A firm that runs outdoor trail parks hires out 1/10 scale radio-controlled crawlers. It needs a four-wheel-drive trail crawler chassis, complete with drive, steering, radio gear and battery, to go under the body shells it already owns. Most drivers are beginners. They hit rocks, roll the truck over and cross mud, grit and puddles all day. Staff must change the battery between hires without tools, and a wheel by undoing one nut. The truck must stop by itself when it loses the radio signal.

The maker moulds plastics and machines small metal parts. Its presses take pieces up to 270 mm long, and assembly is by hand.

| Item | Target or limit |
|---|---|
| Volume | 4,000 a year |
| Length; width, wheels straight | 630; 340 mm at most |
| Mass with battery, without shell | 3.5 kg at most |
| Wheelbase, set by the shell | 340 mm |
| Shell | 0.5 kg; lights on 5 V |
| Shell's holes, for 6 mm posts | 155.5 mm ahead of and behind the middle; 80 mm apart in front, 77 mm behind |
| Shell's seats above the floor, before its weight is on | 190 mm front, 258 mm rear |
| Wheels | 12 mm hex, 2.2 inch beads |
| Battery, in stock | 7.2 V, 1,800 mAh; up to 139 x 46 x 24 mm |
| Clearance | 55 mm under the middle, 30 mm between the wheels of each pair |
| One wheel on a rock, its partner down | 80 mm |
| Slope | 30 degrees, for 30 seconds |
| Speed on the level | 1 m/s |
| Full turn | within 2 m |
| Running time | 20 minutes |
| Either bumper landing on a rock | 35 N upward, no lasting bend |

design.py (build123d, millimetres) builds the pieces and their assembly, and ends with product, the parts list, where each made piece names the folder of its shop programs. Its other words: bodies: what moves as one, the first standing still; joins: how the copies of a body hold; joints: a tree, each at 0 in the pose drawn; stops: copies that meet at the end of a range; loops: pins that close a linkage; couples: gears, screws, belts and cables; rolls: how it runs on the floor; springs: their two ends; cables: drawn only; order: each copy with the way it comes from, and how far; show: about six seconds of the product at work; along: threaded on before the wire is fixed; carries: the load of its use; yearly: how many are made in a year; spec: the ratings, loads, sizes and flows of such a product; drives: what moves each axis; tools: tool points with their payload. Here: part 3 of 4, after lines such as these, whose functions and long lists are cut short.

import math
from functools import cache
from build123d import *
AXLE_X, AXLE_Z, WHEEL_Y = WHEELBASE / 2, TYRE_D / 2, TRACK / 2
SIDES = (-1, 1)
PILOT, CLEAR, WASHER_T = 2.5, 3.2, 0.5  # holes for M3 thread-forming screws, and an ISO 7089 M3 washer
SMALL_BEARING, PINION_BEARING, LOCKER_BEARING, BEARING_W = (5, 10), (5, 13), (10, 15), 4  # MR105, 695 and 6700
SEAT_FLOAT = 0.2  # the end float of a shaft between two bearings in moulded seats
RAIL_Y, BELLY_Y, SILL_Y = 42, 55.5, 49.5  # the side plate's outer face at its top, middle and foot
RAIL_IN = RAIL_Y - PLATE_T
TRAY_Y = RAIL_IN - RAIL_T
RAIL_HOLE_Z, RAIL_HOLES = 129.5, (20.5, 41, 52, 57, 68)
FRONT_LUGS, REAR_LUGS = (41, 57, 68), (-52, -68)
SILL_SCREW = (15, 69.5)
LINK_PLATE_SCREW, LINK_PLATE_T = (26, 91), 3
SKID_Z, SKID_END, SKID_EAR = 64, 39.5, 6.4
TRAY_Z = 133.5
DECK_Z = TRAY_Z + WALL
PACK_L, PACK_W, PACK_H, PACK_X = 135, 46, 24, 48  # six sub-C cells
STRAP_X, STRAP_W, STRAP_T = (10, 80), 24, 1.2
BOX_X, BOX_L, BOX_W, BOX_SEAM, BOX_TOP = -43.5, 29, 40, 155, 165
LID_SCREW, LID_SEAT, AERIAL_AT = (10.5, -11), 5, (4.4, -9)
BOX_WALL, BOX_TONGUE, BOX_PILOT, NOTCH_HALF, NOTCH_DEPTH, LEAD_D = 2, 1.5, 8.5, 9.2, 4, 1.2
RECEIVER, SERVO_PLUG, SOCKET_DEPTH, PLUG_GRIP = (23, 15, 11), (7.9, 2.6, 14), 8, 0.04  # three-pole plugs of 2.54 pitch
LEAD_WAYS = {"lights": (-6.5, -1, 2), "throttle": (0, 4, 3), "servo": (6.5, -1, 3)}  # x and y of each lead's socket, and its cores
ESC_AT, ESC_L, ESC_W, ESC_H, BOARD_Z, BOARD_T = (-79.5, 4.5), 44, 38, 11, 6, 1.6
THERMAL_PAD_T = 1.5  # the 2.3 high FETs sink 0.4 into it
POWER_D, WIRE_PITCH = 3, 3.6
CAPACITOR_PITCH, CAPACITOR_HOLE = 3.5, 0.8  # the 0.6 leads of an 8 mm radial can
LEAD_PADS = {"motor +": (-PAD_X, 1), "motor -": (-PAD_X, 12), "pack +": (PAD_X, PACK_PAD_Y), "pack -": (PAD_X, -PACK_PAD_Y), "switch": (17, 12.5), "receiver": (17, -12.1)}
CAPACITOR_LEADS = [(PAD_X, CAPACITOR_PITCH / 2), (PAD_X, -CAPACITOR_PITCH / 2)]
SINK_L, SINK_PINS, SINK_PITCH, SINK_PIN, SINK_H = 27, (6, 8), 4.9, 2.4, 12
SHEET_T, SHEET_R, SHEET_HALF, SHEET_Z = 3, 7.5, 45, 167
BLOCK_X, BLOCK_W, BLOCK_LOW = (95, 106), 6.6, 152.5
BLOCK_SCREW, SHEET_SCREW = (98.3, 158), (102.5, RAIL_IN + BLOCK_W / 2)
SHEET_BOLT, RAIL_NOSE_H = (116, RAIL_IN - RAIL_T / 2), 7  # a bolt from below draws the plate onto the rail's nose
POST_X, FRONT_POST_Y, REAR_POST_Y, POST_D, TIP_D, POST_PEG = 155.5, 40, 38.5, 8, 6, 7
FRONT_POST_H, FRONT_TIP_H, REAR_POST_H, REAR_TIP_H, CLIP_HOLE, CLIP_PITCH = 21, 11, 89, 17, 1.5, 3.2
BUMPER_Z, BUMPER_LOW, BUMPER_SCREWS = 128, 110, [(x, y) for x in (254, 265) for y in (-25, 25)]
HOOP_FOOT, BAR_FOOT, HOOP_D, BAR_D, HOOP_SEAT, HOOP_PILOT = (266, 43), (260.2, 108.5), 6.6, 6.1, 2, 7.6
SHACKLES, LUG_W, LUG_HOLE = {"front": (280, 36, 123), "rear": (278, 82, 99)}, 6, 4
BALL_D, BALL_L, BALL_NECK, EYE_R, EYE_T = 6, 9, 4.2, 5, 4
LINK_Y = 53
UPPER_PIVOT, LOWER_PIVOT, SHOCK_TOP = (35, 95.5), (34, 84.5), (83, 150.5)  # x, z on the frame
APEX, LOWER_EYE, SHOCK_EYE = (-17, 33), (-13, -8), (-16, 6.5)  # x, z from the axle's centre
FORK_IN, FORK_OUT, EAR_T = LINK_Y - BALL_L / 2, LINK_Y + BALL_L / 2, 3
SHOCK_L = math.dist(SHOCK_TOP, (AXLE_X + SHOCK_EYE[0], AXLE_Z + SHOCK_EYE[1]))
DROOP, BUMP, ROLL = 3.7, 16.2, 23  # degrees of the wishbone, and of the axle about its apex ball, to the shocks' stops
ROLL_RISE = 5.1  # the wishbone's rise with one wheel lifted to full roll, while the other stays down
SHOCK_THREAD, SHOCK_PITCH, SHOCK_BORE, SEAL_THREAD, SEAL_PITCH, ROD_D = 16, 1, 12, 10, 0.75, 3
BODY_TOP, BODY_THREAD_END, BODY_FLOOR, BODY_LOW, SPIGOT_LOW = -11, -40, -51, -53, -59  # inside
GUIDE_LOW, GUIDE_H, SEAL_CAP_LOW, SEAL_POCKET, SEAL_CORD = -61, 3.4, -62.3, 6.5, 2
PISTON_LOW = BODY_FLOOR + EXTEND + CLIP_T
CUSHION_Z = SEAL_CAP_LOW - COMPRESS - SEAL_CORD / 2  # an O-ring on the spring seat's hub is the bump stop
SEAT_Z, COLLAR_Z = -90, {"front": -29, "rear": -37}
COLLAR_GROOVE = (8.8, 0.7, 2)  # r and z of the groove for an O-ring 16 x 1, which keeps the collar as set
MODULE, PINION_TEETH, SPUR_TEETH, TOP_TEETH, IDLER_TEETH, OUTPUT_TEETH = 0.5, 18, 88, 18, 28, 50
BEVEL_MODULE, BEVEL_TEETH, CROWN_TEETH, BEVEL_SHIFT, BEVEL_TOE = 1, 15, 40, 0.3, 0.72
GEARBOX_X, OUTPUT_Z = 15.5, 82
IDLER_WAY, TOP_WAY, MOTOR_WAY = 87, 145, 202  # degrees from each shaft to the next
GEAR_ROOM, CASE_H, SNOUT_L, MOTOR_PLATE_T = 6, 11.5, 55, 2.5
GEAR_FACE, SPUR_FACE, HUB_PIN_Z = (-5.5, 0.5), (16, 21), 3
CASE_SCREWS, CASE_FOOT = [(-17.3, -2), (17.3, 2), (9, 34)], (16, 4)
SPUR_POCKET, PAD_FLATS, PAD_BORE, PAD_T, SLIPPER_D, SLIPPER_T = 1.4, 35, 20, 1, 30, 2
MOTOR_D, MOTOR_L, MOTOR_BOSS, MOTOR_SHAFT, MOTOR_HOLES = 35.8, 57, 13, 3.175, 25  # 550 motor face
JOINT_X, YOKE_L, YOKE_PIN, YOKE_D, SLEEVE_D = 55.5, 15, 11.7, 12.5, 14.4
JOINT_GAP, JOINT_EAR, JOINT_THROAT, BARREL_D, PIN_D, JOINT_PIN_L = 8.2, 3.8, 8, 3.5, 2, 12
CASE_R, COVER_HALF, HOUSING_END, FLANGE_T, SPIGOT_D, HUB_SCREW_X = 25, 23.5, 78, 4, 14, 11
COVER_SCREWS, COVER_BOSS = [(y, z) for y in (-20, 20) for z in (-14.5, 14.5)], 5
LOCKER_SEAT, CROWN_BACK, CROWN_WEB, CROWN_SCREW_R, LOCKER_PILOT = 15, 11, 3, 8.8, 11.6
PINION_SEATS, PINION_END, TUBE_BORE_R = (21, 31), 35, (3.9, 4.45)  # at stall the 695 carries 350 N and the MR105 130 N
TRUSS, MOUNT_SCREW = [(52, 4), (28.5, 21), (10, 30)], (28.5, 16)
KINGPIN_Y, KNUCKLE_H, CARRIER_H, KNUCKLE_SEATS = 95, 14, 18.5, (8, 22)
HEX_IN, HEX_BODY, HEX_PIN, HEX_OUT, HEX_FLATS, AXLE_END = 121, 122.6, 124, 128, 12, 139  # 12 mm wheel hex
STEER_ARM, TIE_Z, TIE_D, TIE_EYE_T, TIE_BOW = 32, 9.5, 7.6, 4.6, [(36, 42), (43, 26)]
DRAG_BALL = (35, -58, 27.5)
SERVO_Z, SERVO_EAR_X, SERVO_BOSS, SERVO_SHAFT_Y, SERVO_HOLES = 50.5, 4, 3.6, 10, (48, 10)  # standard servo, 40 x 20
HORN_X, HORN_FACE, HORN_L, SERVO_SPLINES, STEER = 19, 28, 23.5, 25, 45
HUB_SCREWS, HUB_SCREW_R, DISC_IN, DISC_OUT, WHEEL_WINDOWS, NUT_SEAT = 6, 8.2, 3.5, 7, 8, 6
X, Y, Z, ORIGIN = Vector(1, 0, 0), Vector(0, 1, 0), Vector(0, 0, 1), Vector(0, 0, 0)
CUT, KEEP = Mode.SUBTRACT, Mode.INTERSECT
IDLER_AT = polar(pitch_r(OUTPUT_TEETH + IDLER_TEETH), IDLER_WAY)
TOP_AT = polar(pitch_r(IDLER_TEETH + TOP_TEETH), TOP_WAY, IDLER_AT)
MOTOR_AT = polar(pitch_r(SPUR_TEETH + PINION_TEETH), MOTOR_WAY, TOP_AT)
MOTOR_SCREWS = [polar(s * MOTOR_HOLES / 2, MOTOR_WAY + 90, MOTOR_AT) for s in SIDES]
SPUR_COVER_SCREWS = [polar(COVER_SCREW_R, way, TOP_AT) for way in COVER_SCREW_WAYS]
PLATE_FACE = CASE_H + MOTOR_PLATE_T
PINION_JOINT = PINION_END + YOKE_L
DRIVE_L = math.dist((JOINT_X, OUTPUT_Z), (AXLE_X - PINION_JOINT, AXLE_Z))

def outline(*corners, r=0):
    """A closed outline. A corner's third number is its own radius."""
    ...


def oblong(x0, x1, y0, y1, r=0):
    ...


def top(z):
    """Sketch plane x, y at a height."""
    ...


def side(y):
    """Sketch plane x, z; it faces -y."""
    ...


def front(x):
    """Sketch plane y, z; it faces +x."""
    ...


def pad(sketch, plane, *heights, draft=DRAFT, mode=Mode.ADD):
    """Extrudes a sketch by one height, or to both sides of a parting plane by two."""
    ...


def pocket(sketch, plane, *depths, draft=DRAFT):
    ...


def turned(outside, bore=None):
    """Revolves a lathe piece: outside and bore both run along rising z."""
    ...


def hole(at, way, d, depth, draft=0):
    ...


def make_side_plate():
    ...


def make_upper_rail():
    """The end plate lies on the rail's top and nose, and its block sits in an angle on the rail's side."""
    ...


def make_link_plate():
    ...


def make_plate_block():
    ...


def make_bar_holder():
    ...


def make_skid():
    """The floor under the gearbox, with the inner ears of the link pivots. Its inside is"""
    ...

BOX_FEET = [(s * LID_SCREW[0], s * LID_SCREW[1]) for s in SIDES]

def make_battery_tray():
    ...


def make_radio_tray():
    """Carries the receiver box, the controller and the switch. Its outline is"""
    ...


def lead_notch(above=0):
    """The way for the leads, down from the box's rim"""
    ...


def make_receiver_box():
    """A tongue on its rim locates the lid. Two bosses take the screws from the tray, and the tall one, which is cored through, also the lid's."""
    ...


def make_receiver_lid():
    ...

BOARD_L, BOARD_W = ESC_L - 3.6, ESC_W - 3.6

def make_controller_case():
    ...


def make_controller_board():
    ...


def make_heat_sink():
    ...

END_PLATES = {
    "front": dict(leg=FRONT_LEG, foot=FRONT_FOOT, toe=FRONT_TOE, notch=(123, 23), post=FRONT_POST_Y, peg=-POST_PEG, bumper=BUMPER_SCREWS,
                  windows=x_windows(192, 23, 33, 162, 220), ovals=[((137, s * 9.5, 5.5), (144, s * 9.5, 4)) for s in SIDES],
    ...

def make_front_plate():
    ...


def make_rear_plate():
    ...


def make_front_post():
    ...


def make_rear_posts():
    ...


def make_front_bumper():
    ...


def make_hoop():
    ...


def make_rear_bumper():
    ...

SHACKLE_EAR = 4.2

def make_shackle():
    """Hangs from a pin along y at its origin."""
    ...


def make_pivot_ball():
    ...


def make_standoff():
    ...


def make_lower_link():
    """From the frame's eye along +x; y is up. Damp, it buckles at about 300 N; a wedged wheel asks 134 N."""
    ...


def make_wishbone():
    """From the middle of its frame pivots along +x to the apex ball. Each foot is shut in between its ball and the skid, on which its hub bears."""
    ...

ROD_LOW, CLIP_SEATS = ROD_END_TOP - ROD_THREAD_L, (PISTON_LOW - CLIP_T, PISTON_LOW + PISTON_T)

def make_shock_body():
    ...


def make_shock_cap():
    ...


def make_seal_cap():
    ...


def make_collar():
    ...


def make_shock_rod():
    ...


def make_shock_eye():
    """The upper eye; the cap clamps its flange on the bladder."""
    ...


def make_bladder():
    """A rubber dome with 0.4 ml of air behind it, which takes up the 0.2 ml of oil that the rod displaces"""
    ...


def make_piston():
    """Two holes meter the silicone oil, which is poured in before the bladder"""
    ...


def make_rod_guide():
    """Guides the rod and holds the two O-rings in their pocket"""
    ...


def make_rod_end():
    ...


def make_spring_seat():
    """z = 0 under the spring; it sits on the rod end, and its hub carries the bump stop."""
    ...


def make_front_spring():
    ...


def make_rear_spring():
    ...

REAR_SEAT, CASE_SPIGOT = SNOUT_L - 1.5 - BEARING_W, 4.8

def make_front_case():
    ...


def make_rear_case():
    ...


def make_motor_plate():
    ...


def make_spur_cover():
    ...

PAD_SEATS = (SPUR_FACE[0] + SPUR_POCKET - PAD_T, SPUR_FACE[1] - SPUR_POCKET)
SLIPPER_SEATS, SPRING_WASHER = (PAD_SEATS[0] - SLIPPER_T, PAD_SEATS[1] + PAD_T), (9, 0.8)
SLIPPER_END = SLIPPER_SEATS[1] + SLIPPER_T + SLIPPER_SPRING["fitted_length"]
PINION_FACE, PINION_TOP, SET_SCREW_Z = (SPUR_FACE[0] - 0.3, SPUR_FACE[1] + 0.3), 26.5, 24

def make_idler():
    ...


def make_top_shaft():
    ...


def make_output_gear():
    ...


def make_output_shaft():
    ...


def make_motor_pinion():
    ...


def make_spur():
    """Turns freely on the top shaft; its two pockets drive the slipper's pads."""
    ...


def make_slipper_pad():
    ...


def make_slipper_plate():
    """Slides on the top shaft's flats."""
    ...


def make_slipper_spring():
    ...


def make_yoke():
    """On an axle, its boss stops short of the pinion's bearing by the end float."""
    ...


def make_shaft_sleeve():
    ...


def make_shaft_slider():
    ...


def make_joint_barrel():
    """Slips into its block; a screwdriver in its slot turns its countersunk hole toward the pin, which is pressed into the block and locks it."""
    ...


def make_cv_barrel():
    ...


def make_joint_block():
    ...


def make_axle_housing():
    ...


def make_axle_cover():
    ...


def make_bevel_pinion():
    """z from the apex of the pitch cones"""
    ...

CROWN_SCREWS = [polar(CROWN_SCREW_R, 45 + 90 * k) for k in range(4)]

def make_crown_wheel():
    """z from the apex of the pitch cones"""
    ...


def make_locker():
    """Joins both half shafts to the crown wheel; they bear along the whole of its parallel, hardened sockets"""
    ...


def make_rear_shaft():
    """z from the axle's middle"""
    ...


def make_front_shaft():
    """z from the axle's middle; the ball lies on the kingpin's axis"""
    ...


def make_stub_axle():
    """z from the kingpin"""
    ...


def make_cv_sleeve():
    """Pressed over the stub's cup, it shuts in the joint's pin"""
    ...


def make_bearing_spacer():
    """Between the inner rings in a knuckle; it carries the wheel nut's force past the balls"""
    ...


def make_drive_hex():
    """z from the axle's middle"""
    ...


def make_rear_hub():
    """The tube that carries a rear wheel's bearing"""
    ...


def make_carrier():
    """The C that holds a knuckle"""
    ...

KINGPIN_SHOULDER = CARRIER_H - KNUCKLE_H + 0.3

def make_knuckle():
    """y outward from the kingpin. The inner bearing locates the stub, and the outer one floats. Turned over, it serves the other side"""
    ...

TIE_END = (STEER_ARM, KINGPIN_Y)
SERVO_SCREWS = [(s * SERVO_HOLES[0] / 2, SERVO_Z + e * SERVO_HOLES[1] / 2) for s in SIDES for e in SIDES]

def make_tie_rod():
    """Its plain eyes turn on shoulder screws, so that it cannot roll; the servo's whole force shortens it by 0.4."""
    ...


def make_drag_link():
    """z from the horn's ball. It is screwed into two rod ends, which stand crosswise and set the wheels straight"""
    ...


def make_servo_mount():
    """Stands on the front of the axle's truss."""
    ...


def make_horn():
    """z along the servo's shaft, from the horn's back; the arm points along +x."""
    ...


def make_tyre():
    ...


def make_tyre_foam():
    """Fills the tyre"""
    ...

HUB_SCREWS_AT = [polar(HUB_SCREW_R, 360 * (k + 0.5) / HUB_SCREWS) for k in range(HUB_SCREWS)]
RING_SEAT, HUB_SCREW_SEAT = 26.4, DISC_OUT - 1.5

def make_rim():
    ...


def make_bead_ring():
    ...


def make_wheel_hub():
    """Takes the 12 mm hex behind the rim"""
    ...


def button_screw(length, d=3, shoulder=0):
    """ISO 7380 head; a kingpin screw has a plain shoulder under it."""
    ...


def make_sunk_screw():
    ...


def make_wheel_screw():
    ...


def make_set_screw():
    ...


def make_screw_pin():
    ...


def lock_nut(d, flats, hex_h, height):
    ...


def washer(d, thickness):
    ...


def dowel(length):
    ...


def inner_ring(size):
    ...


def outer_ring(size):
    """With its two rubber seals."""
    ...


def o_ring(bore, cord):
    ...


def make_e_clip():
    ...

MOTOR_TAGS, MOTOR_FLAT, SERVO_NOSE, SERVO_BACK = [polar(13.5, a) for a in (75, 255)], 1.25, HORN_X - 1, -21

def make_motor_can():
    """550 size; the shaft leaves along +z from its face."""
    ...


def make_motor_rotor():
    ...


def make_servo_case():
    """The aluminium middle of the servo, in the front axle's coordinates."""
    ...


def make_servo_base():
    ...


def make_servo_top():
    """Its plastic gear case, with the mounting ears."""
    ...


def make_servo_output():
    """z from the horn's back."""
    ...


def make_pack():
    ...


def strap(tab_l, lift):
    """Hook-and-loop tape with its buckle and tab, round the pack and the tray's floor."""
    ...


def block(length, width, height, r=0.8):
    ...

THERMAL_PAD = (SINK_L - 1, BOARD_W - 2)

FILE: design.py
def make_potting():
    """Poured over the controller's board, round the thermal pad and the leads"""
    low = BOARD_Z + BOARD_T
    with BuildPart() as resin:
        pad(oblong(-BOARD_L / 2 - 0.3, BOARD_L / 2 + 0.3, -BOARD_W / 2 - 0.3, BOARD_W / 2 + 0.3, 1), top(ESC_H), low - ESC_H)
        add(Pos(0, 0, low) * block(*THERMAL_PAD, ESC_H), mode=CUT)
        for lead, (x, y) in LEAD_PADS.items():
            count = {"switch": 2, "receiver": 3}.get(lead)
            for k in range(count or 1):
                hole((x, y + WIRE_PITCH * (k - (count - 1) / 2) if count else y, low), Z, LEAD_D if count else POWER_D, ESC_H)
        for place in CAPACITOR_LEADS:
            hole((*place, low), Z, LEAD_D, ESC_H)
    return resin.part


def make_lead_seal():
    """Foam in the box's notch, drawn as the lid presses the leads into it"""
    with BuildPart() as seal:
        pad(lead_notch(), side(0), BOX_WALL, draft=0)
        for x, _, count in LEAD_WAYS.values():
            pocket(oblong(x - count * LEAD_D / 2, x + count * LEAD_D / 2, -LEAD_D, 0), side(0), BOX_WALL, draft=0)
    return seal.part


CLIP_BASE = 1.2


def make_lead_clip():
    """Sticks to a face above it, and grips a three-core lead along x"""
    with BuildPart() as clip:
        pad(oblong(-5, 5, -5, 5, 1), top(0), -CLIP_BASE, draft=0)
        pad(oblong(-3, 3, -CLIP_BASE, -2 * CLIP_BASE - LEAD_D), front(-3), 6, draft=0)
        pocket(oblong(-1.5 * LEAD_D, 3, -CLIP_BASE, -CLIP_BASE - LEAD_D), front(-3), 6, draft=0)
    return clip.part


def plug_outline(grip=0):
    """A servo plug from above, with the rib that keys it; its socket is narrower by the grip."""
    x, y = (SERVO_PLUG[0] - grip) / 2, (SERVO_PLUG[1] - grip) / 2
    return outline((-x, -y), (x, -y), (x, y + 0.8), (x - 1, y + 0.8), (x - 1, y), (-x, y))


def make_servo_plug():
    with BuildPart() as housing:
        pad(plug_outline(), top(0), SERVO_PLUG[2], draft=0)
    return housing.part


def make_receiver():
    """A keyed socket for each lead opens upward"""
    with BuildPart() as case:
        add(block(*RECEIVER))
        for x, y, _ in LEAD_WAYS.values():
            pocket(Pos(x, y) * plug_outline(PLUG_GRIP), top(RECEIVER[2]), -SOCKET_DEPTH, draft=0)
    return case.part


def make_switch():
    with BuildPart() as switch:
        add(block(16, 9, 9))
        pad(oblong(-4, 0, -2, 2), top(9), 3, draft=0)
    return switch.part


def plug(length, width, height):
    """A keyed two-pole plug with its latch; where it is mated, plug and socket are drawn as one"""
    with BuildPart() as pair:
        add(block(length, width, height))
        pad(oblong(-length / 4, length / 4, -1.8, 1.8), top(height), 1.4, draft=0)
    return pair.part


def make_capacitor():
    with BuildPart() as can:
        turned([(3.4, 0), (4, 0.6), (4, 14), (3.5, 14.8), (4, 15.6), (4, 17), (3.4, 17.6)])
    return can.part


def make_bullet_plug():
    with BuildPart() as pair:
        turned([(1.8, -9), (2.3, -7), (2.3, 0), (2.7, 0.5), (2.7, 7), (1.8, 9)])
    return pair.part


# ======== Where each copy goes, on which body, and in which order
PLACES, BODIES, ORDER, JOINS = {}, {"frame": []}, [], []
JOINTS, STOPS, LOOPS, COUPLES, SPRINGS, WHEELS = [], [], [], [], [], []
HERE = Location()
ENDS = {"front": HERE, "rear": Rot(0, 0, 180)}
HANDS = {"front": {-1: "right", 1: "left"}, "rear": {-1: "left", 1: "right"}}
CENTRE = Pos(AXLE_X, 0, AXLE_Z)
LEVEL = {"front rise": 0, "front axle.turn": 0, "rear rise": 0, "rear axle.turn": 0}  # both axles at ride height


def at(origin, z=Z, x=None):
    return Location(Plane(origin, x_dir=x, z_dir=z))


def spot(place, point=ORIGIN):
    return [round(v, 4) for v in (place * Pos(*point)).position]


def heading(place, way=Z):
    return [round(v, 6) for v in (place * Pos(*way)).position - place.position]


def copy_of(piece, body, place):
    PLACES.setdefault(piece, []).append(place)
    name = f"{piece}-{len(PLACES[piece])}"
    BODIES.setdefault(body, []).append(name)
    return name


def fit(steps, piece, body, place, way=Z, travel=25, **more):
    """Places a copy, and adds the step that brings it in from its own direction "way"."""
    name = copy_of(piece, body, place)
    steps.append({"put": [name], **({"from": heading(place, way), "travel": travel} if steps and way else {}), **more})
    return name


def bring(steps, name, group, way=None, travel=40):
    """Adds a unit that was built aside."""
    first = not any("put" in step for step in steps)
    steps += [{"group": name, "steps": group}, {"put": ["@" + name], **({} if first else {"from": list(way), "travel": travel})}]


def screw(steps, length, body, place, kind="Screw"):
    return fit(steps, f"{kind} 3x{length}", body, place, Z, length + 1)


def ball_screw(steps, length, body, centre, kind="Screw"):
    """The screw of a ball that has no fork; its washer keeps the eye on if it jumps the ball."""
    fit(steps, "Washer", body, centre * Pos(0, 0, BALL_L / 2), Z, 4)
    screw(steps, length, body, centre * Pos(0, 0, BALL_L / 2 + WASHER_T), kind)


def bolt(steps, length, body, place, grip, nut="Lock nut"):
    screw(steps, length, body, place, "Bolt")
    fit(steps, nut, body, place * Pos(0, 0, -grip) * Rot(180, 0, 0), Z, 6)


def bearing(steps, place, way, seat, still, turning, kind="Bearing", travel=8):
    """Pushes a bearing into its seat, or onto its shaft."""
    rings = [copy_of(f"{kind} outer", still, place), copy_of(f"{kind} inner", turning, place)]
    steps.append({"put": rings, "from": heading(place, way), "travel": travel})
    if seat:
        JOINS.append([rings[0], seat, "press"])


def cross_pin(steps, length, body, place, tight_in=None):
    """A dowel along the place's x: pressed in, or slipped in where the next piece shuts it in."""
    pin = fit(steps, f"Pin 2x{length}", body, place * at((-length / 2, 0, 0), X), Z, length + 2)
    if tight_in:
        JOINS.append([pin, tight_in, "press"])


def ball(steps, body, place, way=Z):
    return fit(steps, "Pivot ball", body, place, way, 9)


def joint(name, kind, on, place, way=Z, moves=None, **more):
    JOINTS.append({"name": name, "type": kind, "on": on, "moves": moves or name, "at": spot(place), "axis": heading(place, way), **more})


def loop(first, second, place, way=None):
    LOOPS.append({"between": [first, second], "at": spot(place), **({"axis": heading(place, way)} if way else {"type": "ball"})})


def meshed(teeth, mate, mate_angle, way):
    """The angle of a gear that meshes with a mate, which sees it in the direction "way"."""
    return way + 180 + 180 / teeth - (mate_angle - way) * mate / teeth


GEARBOX = at((GEARBOX_X, 0, OUTPUT_Z), X, Y)


def build_slipper(steps, axis):
    """The spur between two pads and two plates. It turns with its shaft until the drive is jammed."""
    def stack(piece, z):
        return fit(steps, piece, "top shaft", axis * Pos(0, 0, z))

    stack("Slipper plate", SLIPPER_SEATS[0])
    stack("Slipper pad", PAD_SEATS[0])
    spur = stack("Spur", 0)
    stack("Slipper pad", PAD_SEATS[1])
    stack("Slipper plate", SLIPPER_SEATS[1])
    ends = (SLIPPER_SEATS[1] + SLIPPER_T, SLIPPER_END)
    SPRINGS.append({"copy": stack("Slipper spring", ends[0]), **{key: ["top shaft", spot(axis, (0, 0, z))] for key, z in zip(("from", "to"), ends)}})
    stack("Spring washer", SLIPPER_END)
    stack("Lock nut", SLIPPER_END + SPRING_WASHER[1])
    return spur


def build_gearbox():
    idler_angle = meshed(IDLER_TEETH, OUTPUT_TEETH, 0, IDLER_WAY)
    top_angle = meshed(TOP_TEETH, IDLER_TEETH, idler_angle, TOP_WAY)
    axes = {"drive": GEARBOX, "idler": GEARBOX * Pos(*IDLER_AT) * Rot(0, 0, idler_angle), "top shaft": GEARBOX * Pos(*TOP_AT) * Rot(0, 0, top_angle)}
    motor = GEARBOX * Pos(*MOTOR_AT) * Rot(0, 0, meshed(PINION_TEETH, SPUR_TEETH, top_angle, MOTOR_WAY) % (360 / PINION_TEETH) + 80)
    steps, output, lid = [], [], []
    rear = fit(steps, "Rear case", "frame", GEARBOX)
    cover = fit(lid, "Front case", "frame", GEARBOX)
    for name, axis in axes.items():
        depth = REAR_SEAT if name == "drive" else GEAR_ROOM
        bearing(steps, axis * Pos(0, 0, -BEARING_W - depth), Z, rear, "frame", name, travel=depth + 8)
        bearing(lid, axis * Pos(0, 0, GEAR_ROOM + SEAT_FLOAT), -Z, cover, "frame", name, travel=12)
        joint(name, "hinge", "frame", axis, **({"after": LEVEL} if name == "drive" else {}))
    shaft = fit(output, "Output shaft", "drive", GEARBOX)
    wheel = fit(output, "Output gear", "drive", GEARBOX, Z, 40)
    cross_pin(output, 10, "drive", GEARBOX * Pos(0, 0, HUB_PIN_Z), shaft)
    bring(steps, "drive", output, X, 65)
    idler = fit(steps, "Idler", "idler", axes["idler"])
    top_shaft = fit(steps, "Top shaft", "top shaft", axes["top shaft"])
    bring(steps, "front case", lid, X, 35)
    fit(steps, "Motor plate", "frame", GEARBOX * Pos(0, 0, CASE_H))
    for place in CASE_SCREWS:
        screw(steps, 25, "frame", GEARBOX * Pos(*place, PLATE_FACE))
    steps.append({"put": [copy_of("Motor can", "frame", GEARBOX * Pos(*MOTOR_AT, CASE_H)), copy_of("Motor rotor", "motor", motor * Pos(0, 0, CASE_H))], "from": [-1, 0, 0], "travel": 70})
    for place in MOTOR_SCREWS:
        screw(steps, 6, "frame", GEARBOX * Pos(*place, PLATE_FACE), "Bolt")
    spur = build_slipper(steps, axes["top shaft"])
    pinion = fit(steps, "Motor pinion", "motor", motor)
    fit(steps, "Set screw", "motor", motor * at((MOTOR_FLAT + 3, 0, SET_SCREW_Z), X), Z, 4)
    fit(steps, "Spur cover", "frame", GEARBOX * Pos(0, 0, PLATE_FACE), Z, 30)
    for place in SPUR_COVER_SCREWS:
        screw(steps, 10, "frame", GEARBOX * at((*place, CASE_H), -Z))
    joint("motor", "hinge", "frame", motor)
    COUPLES.extend([{"follows": "idler", "drive": "drive", "ratio": -OUTPUT_TEETH / IDLER_TEETH, "between": [idler, wheel]},
                    {"follows": "top shaft", "drive": "idler", "ratio": -IDLER_TEETH / TOP_TEETH, "between": [top_shaft, idler]},
                    {"follows": "motor", "drive": "top shaft", "ratio": -SPUR_TEETH / PINION_TEETH, "between": [pinion, spur]}])
    return steps


def build_frame():
    fit(ORDER, "Skid", "frame", HERE)
    bring(ORDER, "gearbox", build_gearbox(), Z, 50)
    for e in SIDES:
        for s in SIDES:
            fit(ORDER, "Sunk screw", "frame", at((GEARBOX_X + e * CASE_FOOT[1], s * CASE_FOOT[0], SKID_Z), -Z), Z, 11)
    for turn in ENDS.values():
        fit(ORDER, "Side plate", "frame", turn, -Y)
        for s in SIDES:
            screw(ORDER, 12, "frame", turn * at((s * SILL_SCREW[0], -SILL_Y, SILL_SCREW[1]), -Y))
    for turn in ENDS.values():
        fit(ORDER, "Upper rail", "frame", turn, Z, 40)
    fit(ORDER, "Battery tray", "frame", HERE, Z, 50)
    tray = []
    fit(tray, "Radio tray", "frame", HERE)
    fit(tray, "Receiver box", "frame", BOX)
    for x, y in BOX_FEET:
        screw(tray, 10, "frame", at((BOX_X + x, y, TRAY_Z), -Z))
    bring(ORDER, "radio tray", tray, Z, 50)
    for s in SIDES:
        fit(ORDER, "Sway bar holder", "frame", Pos(0, s * (RAIL_Y + 1.5), 0), s * Y, 10)
        for x in FRONT_LUGS + REAR_LUGS:
            holder = x == REAR_LUGS[1]
            screw(ORDER, 18 if holder else 16, "frame", at((x, s * (RAIL_Y + 3 * holder), RAIL_HOLE_Z), s * Y))


def build_centre_shaft(end, turn, pinion):
    """Two universal joints in phase, and the splined halves between them."""
    near, far = turn * Pos(JOINT_X, 0, OUTPUT_Z), turn * CENTRE * Pos(-PINION_JOINT, 0, 0)
    along = Vector(AXLE_X - PINION_JOINT - JOINT_X, 0, AXLE_Z - OUTPUT_Z).normalized()
    across, steps, yokes = along.cross(Y), [], []
    for place, way, piece, half, cross, body, out in ((near, along, "Shaft sleeve", f"{end} sleeve", f"{end} inner cross", "drive", -X),
                                                      (far, -along, "Shaft slider", f"{end} slider", f"{end} outer cross", pinion, X)):
        group, trunnion, yoke_at = [], place * at(ORIGIN, across, Y), place * at(ORIGIN, out, Y)
        fit(group, piece, half, place * at(ORIGIN, way, across))
        block = fit(group, "Joint block", cross, trunnion, X, 14)
        fit(group, "Joint barrel", cross, trunnion, Z, 16)
        fit(group, "Yoke", body, yoke_at, Z, 14)
        cross_pin(group, JOINT_PIN_L, cross, trunnion, block)
        bring(steps, half, group, heading(turn, along), 35)
        yokes.append(yoke_at)
    joint(f"{end} inner cross", "hinge", "drive", near, Y)
    joint(f"{end} sleeve", "hinge", f"{end} inner cross", near, across)
    joint(f"{end} slider", "slide", f"{end} sleeve", near * Pos(*(along * DRIVE_L / 2)), along)
    joint(f"{end} outer cross", "hinge", f"{end} slider", far, across)
    for s in SIDES:
        loop(f"{end} outer cross", pinion, far * Pos(0, s * JOINT_GAP / 2, 0), Y)
    return steps, yokes


def build_wheel(steps, name, body, axle, s):
    """The hex on its pin, the wheel and its nut; axle is the place of the axle's centre."""
    out = axle * at(ORIGIN, s * Y, X)
    place, wheel, tyre = out * Pos(0, 0, WHEEL_Y), [], []
    cross_pin(steps, 10, body, out * Pos(0, 0, HEX_PIN))
    fit(steps, "Drive hex", body, out)
    rim = fit(wheel, "Rim", body, place)
    fit(wheel, "Wheel hub", body, place, -Z, 35)
    for hole_at in HUB_SCREWS_AT:
        fit(wheel, "Wheel screw", body, place * Pos(*hole_at, HUB_SCREW_SEAT), Z, 28)
    rubber = fit(tyre, "Tyre", body, place)
    fit(tyre, "Tyre foam", body, place, Z, 55)
    bring(wheel, f"{name} tyre", tyre, heading(place), 55)
    JOINS.extend([[rubber, rim, "glue"], [fit(wheel, "Bead ring", body, place), rim, "glue"]])
    bring(steps, f"{name} wheel", wheel, heading(place), 45)
    fit(steps, "Axle nut", body, place * Pos(0, 0, NUT_SEAT))
    WHEELS.append([body, rubber])


def build_knuckle(steps, axle, s):
    hand, locker = HANDS["front"][s], "front locker"
    knuckle, stub, pivot = f"{hand} knuckle", f"{hand} stub", f"{hand} barrel"
    kingpin, jointed, group = axle * Pos(0, s * KINGPIN_Y, 0), [], []
    out = kingpin * at(ORIGIN, s * Y, X)
    fit(jointed, "Front shaft", locker, axle * at(ORIGIN, s * Y, X))
    fit(jointed, "CV barrel", pivot, kingpin * at(ORIGIN, X, Z), Z, 9)
    cup = fit(jointed, "Stub axle", stub, out, Z, 12)
    cross_pin(jointed, JOINT_PIN_L, stub, out * Rot(0, 0, 90), cup)
    JOINS.append([fit(jointed, "CV sleeve", stub, out, -Z, 95), cup, "press"])
    bring(steps, f"{hand} jointed shaft", jointed, heading(out), 100)
    place = kingpin * Rot(90 - 90 * s, 0, 0)
    body = fit(group, "Knuckle", knuckle, place)
    bearing(group, out * Pos(0, 0, KNUCKLE_SEATS[0]), -Z, body, knuckle, stub, travel=18)
    fit(group, "Bearing spacer", stub, out, Z, 18)
    bearing(group, out * Pos(0, 0, KNUCKLE_SEATS[1]), Z, body, knuckle, stub)
    bring(steps, knuckle, group, heading(out), 52)
    for e in SIDES:
        fit(steps, "Kingpin screw", knuckle, kingpin * at((0, 0, e * (KNUCKLE_H + KINGPIN_SHOULDER)), e * Z), Z, 12)
    joint(knuckle, "hinge", "front axle", kingpin)
    joint(stub, "hinge", knuckle, kingpin, Y)
    joint(pivot, "hinge", locker, kingpin, X)
    loop(pivot, stub, kingpin * Pos(0, 0, BARREL_D / 6), Z)
    return stub


def build_axle(end, axle):
    """Returns its steps, and the body that each wheel turns with."""
    body, pinion_body, locker_body = f"{end} axle", f"{end} pinion", f"{end} locker"
    steps, spool, stubs = [], [], {}
    inward, across = axle * at(ORIGIN, -X, Y), axle * at(ORIGIN, Y, -X)
    housing = fit(steps, "Axle housing", body, axle)
    for z, way, kind, travel in zip(PINION_SEATS, (-Z, Z), ("Pinion bearing", "Bearing"), (30, 8)):
        bearing(steps, inward * Pos(0, 0, z), way, housing, body, pinion_body, kind, travel)
    pinion = fit(steps, "Bevel pinion", pinion_body, inward, -Z, 46)
    fit(spool, "Locker", locker_body, across)
    crown = fit(spool, "Crown wheel", locker_body, across, -Z, 35)
    for place in CROWN_SCREWS:
        fit(spool, "Crown screw", locker_body, across * at((*place, CROWN_BACK - CROWN_WEB), -Z), Z, 7)
    for s in SIDES:
        bearing(spool, axle * at((0, s * LOCKER_SEAT, 0), s * Y), Z, None, body, locker_body, "Locker bearing")
    bring(steps, locker_body, spool, heading(axle, X), 30)
    fit(steps, "Axle cover", body, axle, X)
    for y, z in COVER_SCREWS:
        screw(steps, 12, body, axle * at((COVER_BOSS, y, z), X))
    for s in SIDES:
        place, hub = axle * Pos(0, s * HOUSING_END, 0) * Rot(90 - 90 * s, 0, 0), []
        seat = fit(hub, "Carrier" if end == "front" else "Rear hub", body, place)
        depth = -BEARING_W if end == "front" else HEX_IN - BEARING_W - HOUSING_END
        bearing(hub, place * at((0, depth, 0), Y), -Z, seat, body, locker_body, travel=depth + 10)
        if end == "rear":
            fit(hub, "Rear shaft", locker_body, axle * at(ORIGIN, s * Y, X), -Z, 70)
        bring(steps, f"{end} {HANDS[end][s]} hub", hub, heading(place, Y), 75)
        for e in SIDES:
            screw(steps, 12, body, place * at((e * HUB_SCREW_X, FLANGE_T, 0), Y))
        stubs[s] = build_knuckle(steps, axle, s) if end == "front" else locker_body
    joint(pinion_body, "hinge", body, inward)
    joint(locker_body, "hinge", body, axle * Pos(0, CROWN_BACK, 0), Y if end == "front" else -Y)
    COUPLES.append({"follows": locker_body, "drive": pinion_body, "ratio": BEVEL_TEETH / CROWN_TEETH * (-1 if end == "front" else 1), "between": [crown, pinion]})
    return steps, stubs


def build_steering(steps, axle):
    body, drag, horn = "front axle", [], "steering"
    fit(steps, "Servo mount", body, axle, X)
    for s in SIDES:
        screw(steps, 12, body, axle * at((SERVO_EAR_X, s * MOUNT_SCREW[0], MOUNT_SCREW[1]), X))
    shaft = axle * at((HORN_X, SERVO_SHAFT_Y, SERVO_Z), X, -Z)
    steps.append({"put": [*[copy_of(f"Servo {part}", body, axle) for part in ("base", "case", "top")], copy_of("Servo output", horn, shaft)], "from": [1, 0, 0], "travel": 30})
    for y, z in SERVO_SCREWS:
        screw(steps, 10, body, axle * at((SERVO_EAR_X + 2.5, y, z), X))
    fit(steps, "Horn", horn, shaft)
    screw(steps, 8, horn, shaft * Pos(0, 0, 5.5), "Bolt")
    ends = {s: axle * Pos(TIE_END[0], s * TIE_END[1], TIE_Z) for s in SIDES}
    fit(steps, "Tie rod", "tie rod", axle * Pos(0, 0, TIE_Z), X, 30)
    for s in SIDES:
        fit(steps, "Kingpin screw", f"{HANDS['front'][s]} knuckle", ends[s] * Pos(0, 0, KINGPIN_SHOULDER / 2), Z, 12)
    tip = Vector(HORN_FACE + BALL_L / 2, SERVO_SHAFT_Y, SERVO_Z - HORN_L)
    along = (Vector(DRAG_BALL) - tip).normalized()
    fit(drag, "Drag link", "drag link", axle * at(tip, along))
    for centre, way, ball_axis in ((tip, along, X), (DRAG_BALL, -along, Z)):
        fit(drag, "Rod end", "drag link", axle * at(centre, way, ball_axis.cross(way)), -Z, 10)
    eyes = {horn: axle * at(tip, X, Y), "tie rod": axle * Pos(*DRAG_BALL)}
    for name, place in eyes.items():
        ball(drag, name, place)
    bring(steps, "drag link", drag, X, 30)
    for length, (name, place) in zip((16, 18), eyes.items()):
        ball_screw(steps, length, name, place)
    joint(horn, "hinge", body, shaft, range=[-STEER, STEER], after=LEVEL)
    joint("drag link", "ball", horn, eyes[horn])
    joint("tie rod", "hinge", "right knuckle", ends[-1])
    loop("tie rod", "left knuckle", ends[1], Z)
    loop("drag link", "tie rod", eyes["tie rod"])


def build_shock(end, name, place, balls):
    """place: the upper eye, z up the axis, y across the vehicle. Returns its steps, and the pairs that meet at full droop and at full bump."""
    body, rod_body, steps, piston, adjuster = name, f"{name} rod", [], [], []
    barrel_copy = fit(steps, "Shock body", body, place)
    fit(piston, "Shock rod", rod_body, place)
    clip = fit(piston, "E clip", rod_body, place * Pos(0, 0, CLIP_SEATS[0]), -X, 6)
    fit(piston, "Piston", rod_body, place * Pos(0, 0, PISTON_LOW), Z, 8)
    fit(piston, "E clip", rod_body, place * Pos(0, 0, CLIP_SEATS[1]), -X, 6)
    bring(steps, rod_body, piston, heading(place), 95)
    for k in (1, 3):
        fit(steps, "Rod seal", body, place * Pos(0, 0, BODY_LOW - k * (BODY_LOW - GUIDE_LOW - GUIDE_H) / 4), -Z, 52)
    fit(steps, "Rod guide", body, place * Pos(0, 0, GUIDE_LOW), -Z, 50)
    cap = fit(steps, "Seal cap", body, place, -Z, 52)
    cushion = fit(steps, "Rod seal", rod_body, place * Pos(0, 0, CUSHION_Z), -Z, 28)
    fit(adjuster, "Collar", body, place * Pos(0, 0, COLLAR_Z[end]))
    fit(adjuster, "Collar ring", body, place * Pos(0, 0, COLLAR_Z[end] + sum(COLLAR_GROOVE[1:]) / 2), Z, 4)
    bring(steps, f"{name} collar", adjuster, heading(place), 32)
    fit(steps, "Bladder", body, place)
    fit(steps, "Shock eye", body, place)
    fit(steps, "Shock cap", body, place)
    coil = fit(steps, f"{end.capitalize()} spring", body, place * Pos(0, 0, SEAT_Z), -Z, 80)
    fit(steps, "Spring seat", rod_body, place * Pos(0, 0, SEAT_Z), -Z)
    fit(steps, "Rod end", rod_body, place * Pos(0, 0, -SHOCK_L), -Z)
    for holder, eye_at in balls:
        ball(steps, holder, eye_at)
    joint(body, "ball", "frame", place)
    joint(rod_body, "slide", body, place * Pos(0, 0, BODY_FLOOR))
    loop(rod_body, f"{end} axle", balls[1][1])
    SPRINGS.append({"copy": coil, "from": [body, spot(place, (0, 0, COLLAR_Z[end]))], "to": [rod_body, spot(place, (0, 0, SEAT_Z))]})
    return steps, [clip, barrel_copy], [cushion, cap]


def build_end(end):
    """One axle with its shaft, links and shocks."""
    turn, body = ENDS[end], f"{end} axle"
    axle, pivot = turn * CENTRE, turn * Pos(UPPER_PIVOT[0], 0, UPPER_PIVOT[1])
    apex = axle * Pos(APEX[0], 0, APEX[1])
    joint(f"{end} rise", "hinge", "frame", pivot, -Y, f"{end} wishbone", range=[-DROOP, BUMP], lifted=True)
    joint(body, "ball", f"{end} wishbone", apex, X, range={"turn": [-ROLL, ROLL]}, lifted=True, after={f"{name} rise": ROLL_RISE for name in ENDS})
    steps, stubs = build_axle(end, axle)
    bone = []
    fit(bone, "Wishbone", f"{end} wishbone", pivot)
    ball(bone, body, apex)
    for s in SIDES:
        ball(bone, "frame", pivot * at((0, s * LINK_Y, 0), s * Y))
    bring(steps, f"{end} wishbone", bone, Z, 20)
    ball_screw(steps, 16, body, apex)
    if end == "front":
        build_steering(steps, axle)
    shaft, yokes = build_centre_shaft(end, turn, f"{end} pinion")
    for name, group, yoke, turning in ((f"{end} centre shaft", shaft, yokes[0], "drive"), (body, steps, yokes[1], f"{end} pinion")):
        bring(ORDER, name, group, heading(turn, X), 40)
        fit(ORDER, "Screw pin", turning, yoke * at((YOKE_D / 2, 0, YOKE_PIN), X), Z, 14)
    for s in SIDES:
        name = f"{end} {HANDS[end][s]}"
        on_frame = [Vector(x, s * LINK_Y, z) for x, z in (UPPER_PIVOT, LOWER_PIVOT, SHOCK_TOP)]
        on_axle = [Vector(AXLE_X + x, s * LINK_Y, AXLE_Z + z) for x, z in (LOWER_EYE, SHOCK_EYE)]
        upper, lower, tower, link_eye, shock_eye = (turn * at(point, s * Y) for point in on_frame + on_axle)
        link, link_at = [], turn * at(on_frame[1], -Y, on_axle[0] - on_frame[1])
        fit(link, "Lower link", f"{name} link", link_at)
        ball(link, "frame", lower)
        ball(link, body, link_eye)
        bring(ORDER, f"{name} link", link, -Z, 30)
        joint(f"{name} link", "ball", "frame", link_at, X)
        loop(f"{name} link", body, link_eye)
        fit(ORDER, "Link plate", "frame", turn * Pos(0, s * (FORK_OUT + LINK_PLATE_T / 2), 0), s * Y, 10)
        screw(ORDER, 10, "frame", turn * at((LINK_PLATE_SCREW[0], s * (FORK_OUT + LINK_PLATE_T), LINK_PLATE_SCREW[1]), s * Y))
        for place in (upper, lower):
            screw(ORDER, 18, "frame", place * Pos(0, 0, BALL_L / 2 + LINK_PLATE_T))
        bolt(ORDER, 20, body, link_eye * Pos(0, 0, BALL_L / 2 + EAR_T), BALL_L + 2 * EAR_T)
        up = on_frame[2] - on_axle[1]
        shock_at = turn * at(on_frame[2], up, Y.cross(up))
        shock, topped, bottomed = build_shock(end, f"{name} shock", shock_at, [("frame", tower), (body, shock_eye)])
        bring(ORDER, f"{name} shock", shock, heading(shock_at), 20)
        STOPS.extend([{"joint": f"{end} rise", "at": -DROOP, "between": topped}, {"joint": f"{end} rise", "at": BUMP, "between": bottomed},
                      {"joint": f"{body}.turn", "at": -s * ROLL, "between": topped}])
        bolt(ORDER, 20, body, shock_eye * Pos(0, 0, BALL_L / 2 + EAR_T), BALL_L + 2 * EAR_T)
        fit(ORDER, "Standoff", "frame", turn * at((SHOCK_TOP[0], s * RAIL_IN, SHOCK_TOP[1]), s * Y, Z), X, 15)
        fit(ORDER, "Lock nut", "frame", turn * at((SHOCK_TOP[0], s * TRAY_Y, SHOCK_TOP[1]), -s * Y, Z), X, 15)
        ball_screw(ORDER, 30, "frame", tower, "Bolt")
    return stubs


def build_overhang(end):
    """An end plate with its posts, bumper and shackles."""
    turn, size, steps, bumper = ENDS[end], END_PLATES[end], [], []
    for s in SIDES:
        fit(ORDER, "Plate block", "frame", turn * Pos(0, s * SHEET_SCREW[1], 0), Z, 15)
        screw(ORDER, 14, "frame", turn * at((BLOCK_SCREW[0], s * (RAIL_IN + BLOCK_W), BLOCK_SCREW[1]), s * Y))
    fit(steps, f"{end.capitalize()} plate", "frame", turn)
    posts = [fit(steps, "Front post", "frame", Pos(POST_X, s * FRONT_POST_Y, SHEET_Z)) for s in SIDES] if end == "front" else [fit(steps, "Rear posts", "frame", turn * Pos(POST_X, 0, SHEET_Z))] * 2
    for s, post_copy in zip(SIDES, posts):
        screw(steps, 14, "frame", turn * at((POST_X, s * size["post"], SHEET_Z - SHEET_T), -Z))
        shoulder = SHEET_Z + (FRONT_POST_H if end == "front" else REAR_POST_H)
        JOINS.append([fit(steps, "Post ring", "frame", turn * Pos(POST_X, s * size["post"], shoulder + 1)), post_copy, "press"])
    fit(bumper, f"{end.capitalize()} bumper", "frame", turn)
    if end == "front":
        fit(bumper, "Hoop", "frame", turn)
        for (x, y), length, z in ((HOOP_FOOT, 8, BUMPER_Z - HOOP_SEAT), (BAR_FOOT, 25, BUMPER_LOW)):
            for s in SIDES:
                screw(bumper, length, "frame", at((x, s * y, z), -Z))
    x, y, z = SHACKLES[end]
    for s in SIDES:
        name, pin_at, half = f"{end} {HANDS[end][s]} shackle", turn * Pos(x, s * y, z), LUG_W / 2 + 0.3 + SHACKLE_EAR
        fit(bumper, "Shackle", name, pin_at, X, 15)
        bolt(bumper, 20, name, pin_at * at((0, s * half, 0), s * Y), 2 * half)
        joint(name, "hinge", "frame", pin_at, Y, slack=True)
    bring(steps, f"{end} bumper", bumper, Z, 20)
    for x, y in size["bumper"]:
        screw(steps, 10 if end == "front" else 12, "frame", turn * at((x, y, size["foot"] - SHEET_T), -Z))
    bring(ORDER, f"{end} overhang", steps, Z, 60)
    for s in SIDES:
        screw(ORDER, 12, "frame", turn * Pos(SHEET_SCREW[0], s * SHEET_SCREW[1], SHEET_Z))
        screw(ORDER, 10, "frame", turn * at((SHEET_BOLT[0], s * SHEET_BOLT[1], SHEET_Z - SHEET_T - RAIL_NOSE_H), -Z), "Bolt")


ESC, BOX = Pos(*ESC_AT, DECK_Z) * Rot(0, 0, 90), Pos(BOX_X, 0, DECK_Z)
CAPACITOR_AT, SWITCH_AT = (-73, -10, DECK_Z + ESC_H + SINK_H + 4), (BOX_X, 25, DECK_Z)
PLUG_Z = DECK_Z + BOX_WALL + RECEIVER[2] - SOCKET_DEPTH
INSULATION = {"red": "#d8322a plastic", "black": "#18181a plastic", "grey": "#8a8a8c plastic"}
SIGNAL, LEAD_CLIPS = ("black", "red", "grey"), [(56, 17), (-12, 17)]
PACK_PLUG, LIGHT_PLUG, BULLET_PLUGS = (24, 29, 156), (-124, -30, SHEET_Z), [(-103, -28.5, 132), (-102.5, -22, 131)]
FUSE = (4.5, 4.5, 14)  # stands on the pack's nose, where the plus lead leaves the cells, over the tray's low end
FUSE_AT = (PACK_X + PACK_L / 2 + FUSE[0] / 2, -4, DECK_Z + PACK_H / 2)


def build_electrics():
    controller = []
    JOINS.append([fit(ORDER, "Receiver", "frame", BOX * Pos(0, 0, BOX_WALL)), "Receiver box-1", "glue"])
    JOINS.append([fit(ORDER, "Lead seal", "frame", Pos(BOX_X, BOX_W / 2, BOX_SEAM), Z, 8), "Receiver box-1", "glue"])
    case = fit(controller, "Controller case", "frame", ESC)
    board = fit(controller, "Controller board", "frame", ESC * Pos(0, 0, BOARD_Z))
    cushion = fit(controller, "Thermal pad", "frame", ESC * Pos(0, 0, ESC_H - THERMAL_PAD_T))
    sink = fit(controller, "Heat sink", "frame", ESC * Pos(0, 0, ESC_H))
    # The capacitor comes soldered to the board, like the leads; it is laid down on the heat sink before the resin is poured.
    capacitor = fit(controller, "Capacitor", "frame", at(CAPACITOR_AT, Y, Z), X)
    resin = fit(controller, "Potting", "frame", ESC, None, in_place="poured")
    bring(ORDER, "controller", controller, Z, 35)
    JOINS.extend([[board, resin, "glue"], [resin, case, "glue"], [sink, case, "glue"], [cushion, sink, "glue"], [capacitor, sink, "glue"], [case, "Radio tray-1", "glue"],
                  [fit(ORDER, "Switch", "frame", Pos(*SWITCH_AT)), "Radio tray-1", "glue"]])
    JOINS.extend([fit(ORDER, "Lead clip", "frame", Pos(*place, TRAY_Z), -Z, 5), "Battery tray-1", "glue"] for place in LEAD_CLIPS)


def close_box():
    """Once servo, controller and lights are in place, their plugs go into the receiver, and the lid goes on."""
    for x, y, _ in LEAD_WAYS.values():
        JOINS.append([fit(ORDER, "Servo plug", "frame", Pos(BOX_X + x, y, PLUG_Z)), "Receiver-1", "press"])
    fit(ORDER, "Receiver lid", "frame", Pos(BOX_X, 0, BOX_SEAM))
    screw(ORDER, 12, "frame", Pos(BOX_X + LID_SCREW[0], LID_SCREW[1], BOX_SEAM + LID_SEAT))


def build_pack():
    pack = []
    fit(pack, "Pack", "frame", Pos(PACK_X, 0, DECK_Z))
    JOINS.append([fit(pack, "Fuse", "frame", Pos(*FUSE_AT), X, 8), "Pack-1", "glue"])
    bring(ORDER, "pack", pack, Z, 40)
    for piece, x in zip(("Rear strap", "Front strap"), STRAP_X):
        JOINS.append([fit(ORDER, piece, "frame", Pos(x, 0, DECK_Z), None, in_place="tied"), "Battery tray-1", "tie"])
    fit(ORDER, "Pack plug", "frame", at(PACK_PLUG, Y, X), Z, 20)
    fit(ORDER, "Light plug", "frame", Pos(*LIGHT_PLUG) * Rot(0, 0, 90))
    for place in BULLET_PLUGS:
        fit(ORDER, "Bullet plug", "frame", Pos(*place), Z, 22)

def course(*points):
    """Points and directions of a lead. A point that is guided comes as a pair with its direction."""
    path = [Vector(p[0] if len(p) == 2 else p) for p in points]
    return [(path[k], (Vector(p[1]) if len(p) == 2 else path[k + 1] - path[k - 1]).normalized()) for k, p in enumerate(points)]


def cable(d, colour, *points, bodies=()):
    """The first points may ride on other bodies than the frame."""
    on = [*bodies, *["frame"] * len(points)]
    return {"d": d, "finish": INSULATION[colour], "through": [[body, spot(HERE, p), spot(HERE, way)] for body, (p, way) in zip(on, course(*points))]}


def cores(colours, across, *points, pitch=LEAD_D, **more):
    """A flat lead, whose cores lie level and side by side; they start that pitch apart along "across"."""
    rows = []
    for p, way in course(*points):
        if abs(way.Z) < 0.8:
            level = Z.cross(way).normalized()
            across = level * math.copysign(1, level.dot(across))
        gap = pitch if not rows or (p - rows[0][0][0]).length < 2 * pitch else LEAD_D
        rows.append([(p + across * gap * (k - (len(colours) - 1) / 2), way) for k in range(len(colours))])
    return [cable(LEAD_D, colour, *core, **more) for colour, core in zip(colours, zip(*rows))]


def into_box(lead):
    """The last points of a lead: through the foam in the box's notch, and in an arch down to its plug."""
    (x, y, _), z = LEAD_WAYS[lead], BOX_SEAM - LEAD_D / 2
    x, plug_top = x + BOX_X, PLUG_Z + SERVO_PLUG[2]
    return [((x, BOX_W / 2 + 0.5, z), -Y), ((x, BOX_W / 2 - BOX_WALL - 0.5, z), -Y), ((x, y + 4.5, plug_top + 4.5), -Y), ((x, y, plug_top), -Z)]


def build_cables():
    def on_board(place):
        return Vector(spot(ESC, (*place, BOARD_Z + BOARD_T)))

    pads, resin = {name: on_board(place) for name, place in LEAD_PADS.items()}, Z * (ESC_H - BOARD_Z - BOARD_T)
    rises = {name: [(place, Z), (place + resin, Z)] for name, place in pads.items()}
    red_tag, black_tag = (spot(GEARBOX * Pos(*MOTOR_AT), (*tag, CASE_H - MOTOR_L - 4)) for tag in MOTOR_TAGS)
    red_plug, black_plug = (Vector(p) for p in BULLET_PLUGS)
    mate, light, can = Vector(PACK_PLUG) + Y * 3.2, Vector(LIGHT_PLUG) + Z * 3, Vector(CAPACITOR_AT) + Y * 17.6
    nose, servo = Vector(PACK_X + PACK_L / 2, 0, DECK_Z + PACK_H / 2 + 1.5), spot(CENTRE, (SERVO_BACK, -15, SERVO_Z + 7.5))
    clips = [[((x - s * 5, y, TRAY_Z - CLIP_BASE - LEAD_D / 2), -X) for s in SIDES] for x, y in LEAD_CLIPS]
    return [
        cable(POWER_D, "red", *rises["motor +"], ((-81, -13, 167), Z), ((-94, -18.5, 181), (-12, -5, 0)), ((-107, -24, 167), -Z), (red_plug + Z * 9, -Z)),
        cable(POWER_D, "black", *rises["motor -"], ((-90, -12, 164), Z), ((-99.5, -15, 174.5), (-3, -1, 0)), ((-109, -18, 164), -Z), (black_plug + Z * 9, -Z)),
        cable(POWER_D, "red", (red_plug - Z * 9, -Z), ((-94, -27.5, 118.5), X), (-60, -29, 112.5), (red_tag, X)),
        cable(POWER_D, "black", (black_plug - Z * 9, -Z), (-92, -17.5, 113), (-68, -25, 101), (-50, -33, 88), (black_tag, X)),
        cable(POWER_D, "black", *rises["pack -"], (-71, 23, 163), (-55, 28, 173), (-34, 30, 169), (-10, 32.2, 161), (mate + (-11, 0, 2.5), X)),
        cable(POWER_D, "red", *rises["pack +"], (-78, 26, 158), (-62, 31.5, 161), (-20, 32, 155), (mate + (-11, 0, -2.5), X)),
        cable(POWER_D, "black", (mate + (11, 0, 2.5), X), (52, 31.5, 159), (72, 28, 162), (92, 19, 163), ((117, 15, 162), X), ((126, 9.5, 155.5), (0, -3, -4)), (nose + Y * 4, -X)),
        cable(POWER_D, "red", (mate + (11, 0, -2.5), X), (52, 31, 155), (66, 28.5, 158.5), (80, 19, 163), (100, 13, 164.5), ((112, 1.5, 169), (1, -1, 0)), (Vector(FUSE_AT) + Z * FUSE[2], -Z)),
        *[cable(LEAD_D, colour, (can + X * s * CAPACITOR_PITCH / 2, Y), (on_board(place) + Z * 13, -Z), (on_board(place), -Z)) for colour, s, place in zip(("red", "black"), SIDES, CAPACITOR_LEADS)],
        *cores(("red", "red"), X, *rises["switch"], ((-92, 26, 151.5), Y), ((-89, 30.2, 145), (1, 0, -1)), (-78, 30.2, 141), (-62, 30, 140.5), (Vector(SWITCH_AT) + (-8, 0, 4.5), X), pitch=WIRE_PITCH),
        *cores(SIGNAL, X, *rises["receiver"], (-63, 26, 153), (-53, 29.5, 152), (-46, 27, 153.5), *into_box("throttle"), pitch=WIRE_PITCH),
        *cores(SIGNAL, Y, (servo, -X), (130, -16, 119), (108, -17, 121), (90, -4, 124), (76, 13, 128), *clips[0], (20, 17, 129.5), *clips[1], ((-23.5, 24, 130), Y), ((-23.5, 30.8, 138), Z),
               (-25, 30.5, 148), (-32, 27, 154), *into_box("servo"), bodies=["front axle"] * 2),
        *cores(("black", "red"), X, (light + Y * 7, Y), (-123, -10, 174), (-108, 4, 169), (-90, 12, 167), (-66, 21, 166), (-54, 26, 158.5), *into_box("lights")),
        cable(LEAD_D, "grey", ((BOX_X + AERIAL_AT[0], -6, PLUG_Z + SOCKET_DEPTH), Z), *[((BOX_X + AERIAL_AT[0], AERIAL_AT[1], BOX_TOP + up), Z) for up in (-4, 3)])]  # the aerial, which ends free in the socket for its tube


build_frame()
build_electrics()
STUBS = {end: build_end(end) for end in ENDS}
for end, turn in ENDS.items():
    build_overhang(end)
    for s, body in STUBS[end].items():
        build_wheel(ORDER, f"{end} {HANDS[end][s]}", body, turn * CENTRE, s)
close_box()
build_pack()


def copies(piece, shape):
    return [place * shape for place in PLACES[piece]]


if __name__ == "__main__":
    assembly = Compound(children=[
        *copies("Side plate", make_side_plate()),  # Side plate
        *copies("Upper rail", make_upper_rail()),  # Upper rail
        *copies("Link plate", make_link_plate()),  # Link plate
        *copies("Plate block", make_plate_block()),  # Plate block
        *copies("Sway bar holder", make_bar_holder()),  # Sway bar holder
        *copies("Skid", make_skid()),  # Skid
        *copies("Battery tray", make_battery_tray()),  # Battery tray
        *copies("Radio tray", make_radio_tray()),  # Radio tray
        *copies("Receiver box", make_receiver_box()),  # Receiver box
        *copies("Receiver lid", make_receiver_lid()),  # Receiver lid
        *copies("Front post", make_front_post()),  # Front post
        *copies("Rear posts", make_rear_posts()),  # Rear posts
        *copies("Front bumper", make_front_bumper()),  # Front bumper
        *copies("Hoop", make_hoop()),  # Hoop
        *copies("Rear bumper", make_rear_bumper()),  # Rear bumper
        *copies("Shackle", make_shackle()),  # Shackle
        *copies("Spring seat", make_spring_seat()),  # Spring seat
        *copies("Front case", make_front_case()),  # Front case
        *copies("Rear case", make_rear_case()),  # Rear case
        *copies("Spur cover", make_spur_cover()),  # Spur cover
        *copies("Shaft sleeve", make_shaft_sleeve()),  # Shaft sleeve
        *copies("Shaft slider", make_shaft_slider()),  # Shaft slider
        *copies("Axle housing", make_axle_housing()),  # Axle housing
        *copies("Axle cover", make_axle_cover()),  # Axle cover
        *copies("Rear hub", make_rear_hub()),  # Rear hub
        *copies("Carrier", make_carrier()),  # Carrier
        *copies("Knuckle", make_knuckle()),  # Knuckle
        *copies("Servo mount", make_servo_mount()),  # Servo mount
        *copies("Horn", make_horn()),  # Horn
        *copies("Wheel hub", make_wheel_hub()),  # Wheel hub
        *copies("Bead ring", make_bead_ring()),  # Bead ring
        *copies("Controller case", make_controller_case()),  # Controller case
        *copies("Rim", make_rim()),  # Rim
        *copies("Lower link", make_lower_link()),  # Lower link
        *copies("Wishbone", make_wishbone()),  # Wishbone
        *copies("Drag link", make_drag_link()),  # Drag link
        *copies("Shock eye", make_shock_eye()),  # Shock eye
        *copies("Tie rod", make_tie_rod()),  # Tie rod
        *copies("Rod end", make_rod_end()),  # Rod end
        *copies("Spur", make_spur()),  # Spur
        *copies("Piston", make_piston()),  # Piston
        *copies("Rod guide", make_rod_guide()),  # Rod guide
        *copies("Tyre", make_tyre()),  # Tyre
        *copies("Bladder", make_bladder()),  # Bladder
        *copies("Tyre foam", make_tyre_foam()),  # Tyre foam
        *copies("Front plate", make_front_plate()),  # Front plate
        *copies("Rear plate", make_rear_plate()),  # Rear plate
        *copies("Motor plate", make_motor_plate()),  # Motor plate
        *copies("Slipper plate", make_slipper_plate()),  # Slipper plate
        *copies("Slipper pad", make_slipper_pad()),  # Slipper pad
        *copies("Slipper spring", make_slipper_spring()),  # Slipper spring
        *copies("Heat sink", make_heat_sink()),  # Heat sink
        *copies("Controller board", make_controller_board()),  # Controller board
        *copies("Shock body", make_shock_body()),  # Shock body
        *copies("Shock cap", make_shock_cap()),  # Shock cap
        *copies("Collar", make_collar()),  # Collar
        *copies("Seal cap", make_seal_cap()),  # Seal cap
        *copies("Shock rod", make_shock_rod()),  # Shock rod
        *copies("Front spring", make_front_spring()),  # Front spring
        *copies("Rear spring", make_rear_spring()),  # Rear spring
        *copies("Drive hex", make_drive_hex()),  # Drive hex
        *copies("Standoff", make_standoff()),  # Standoff
        *copies("Pivot ball", make_pivot_ball()),  # Pivot ball
        *copies("Joint block", make_joint_block()),  # Joint block
        *copies("Joint barrel", make_joint_barrel()),  # Joint barrel
        *copies("CV barrel", make_cv_barrel()),  # CV barrel
        *copies("Motor pinion", make_motor_pinion()),  # Motor pinion
        *copies("Idler", make_idler()),  # Idler
        *copies("Top shaft", make_top_shaft()),  # Top shaft
        *copies("Output gear", make_output_gear()),  # Output gear
        *copies("Output shaft", make_output_shaft()),  # Output shaft
        *copies("Rear shaft", make_rear_shaft()),  # Rear shaft
        *copies("Front shaft", make_front_shaft()),  # Front shaft
        *copies("Stub axle", make_stub_axle()),  # Stub axle
        *copies("CV sleeve", make_cv_sleeve()),  # CV sleeve
        *copies("Bearing spacer", make_bearing_spacer()),  # Bearing spacer
        *copies("Yoke", make_yoke()),  # Yoke
        *copies("Bevel pinion", make_bevel_pinion()),  # Bevel pinion
        *copies("Crown wheel", make_crown_wheel()),  # Crown wheel
        *copies("Locker", make_locker()),  # Locker
        *copies("Screw 3x8", button_screw(8)),  # Screw 3x8
        *copies("Screw 3x10", button_screw(10)),  # Screw 3x10
        *copies("Screw 3x12", button_screw(12)),  # Screw 3x12
        *copies("Screw 3x14", button_screw(14)),  # Screw 3x14
        *copies("Screw 3x16", button_screw(16)),  # Screw 3x16
        *copies("Screw 3x18", button_screw(18)),  # Screw 3x18
        *copies("Screw 3x25", button_screw(25)),  # Screw 3x25
        *copies("Bolt 3x6", button_screw(6)),  # Bolt 3x6
        *copies("Bolt 3x8", button_screw(8)),  # Bolt 3x8
        *copies("Bolt 3x10", button_screw(10)),  # Bolt 3x10
        *copies("Bolt 3x20", button_screw(20)),  # Bolt 3x20
        *copies("Bolt 3x30", button_screw(30)),  # Bolt 3x30
        *copies("Sunk screw", make_sunk_screw()),  # Sunk screw
        *copies("Wheel screw", make_wheel_screw()),  # Wheel screw
        *copies("Kingpin screw", button_screw(11, 3, KINGPIN_SHOULDER)),  # Kingpin screw
        *copies("Crown screw", button_screw(6, 2.5)),  # Crown screw
        *copies("Set screw", make_set_screw()),  # Set screw
        *copies("Screw pin", make_screw_pin()),  # Screw pin
        *copies("Lock nut", lock_nut(3, 5.5, 2.4, 4)),  # Lock nut
        *copies("Axle nut", lock_nut(4, 7, 3.2, 5)),  # Axle nut
        *copies("Pin 2x10", dowel(10)),  # Pin 2x10
        *copies("Pin 2x12", dowel(JOINT_PIN_L)),  # Pin 2x12
        *copies("Washer", washer(7, WASHER_T)),  # Washer
        *copies("Spring washer", washer(*SPRING_WASHER)),  # Spring washer
        *copies("E clip", make_e_clip()),  # E clip
        *copies("Collar ring", o_ring(SHOCK_THREAD, 1)),  # Collar ring
        *copies("Rod seal", o_ring(ROD_D, SEAL_CORD)),  # Rod seal
        *copies("Post ring", o_ring(5.5, 2)),  # Post ring
        *copies("Bearing outer", outer_ring(SMALL_BEARING)),  # Bearing outer
        *copies("Bearing inner", inner_ring(SMALL_BEARING)),  # Bearing inner
        *copies("Pinion bearing outer", outer_ring(PINION_BEARING)),  # Pinion bearing outer
        *copies("Pinion bearing inner", inner_ring(PINION_BEARING)),  # Pinion bearing inner
        *copies("Locker bearing outer", outer_ring(LOCKER_BEARING)),  # Locker bearing outer
        *copies("Locker bearing inner", inner_ring(LOCKER_BEARING)),  # Locker bearing inner
        *copies("Motor can", make_motor_can()),  # Motor can
        *copies("Motor rotor", make_motor_rotor()),  # Motor rotor
        *copies("Servo case", make_servo_case()),  # Servo case
        *copies("Servo top", make_servo_top()),  # Servo top
        *copies("Servo output", make_servo_output()),  # Servo output
        *copies("Fuse", block(*FUSE)),  # Fuse
        *copies("Pack", make_pack()),  # Pack
        *copies("Rear strap", strap(30, 4)),  # Rear strap
        *copies("Front strap", strap(14, -0.6)),  # Front strap
        *copies("Servo base", make_servo_base()),  # Servo base
        *copies("Thermal pad", block(*THERMAL_PAD, THERMAL_PAD_T)),  # Thermal pad
        *copies("Potting", make_potting()),  # Potting
        *copies("Lead seal", make_lead_seal()),  # Lead seal
        *copies("Lead clip", make_lead_clip()),  # Lead clip
        *copies("Pack plug", plug(22, 11, 6.4)),  # Pack plug
        *copies("Light plug", plug(14, 8, 6)),  # Light plug
        *copies("Bullet plug", make_bullet_plug()),  # Bullet plug
        *copies("Receiver", make_receiver()),  # Receiver
        *copies("Servo plug", make_servo_plug()),  # Servo plug
        *copies("Switch", make_switch()),  # Switch
        *copies("Capacitor", make_capacitor()),  # Capacitor
    ])
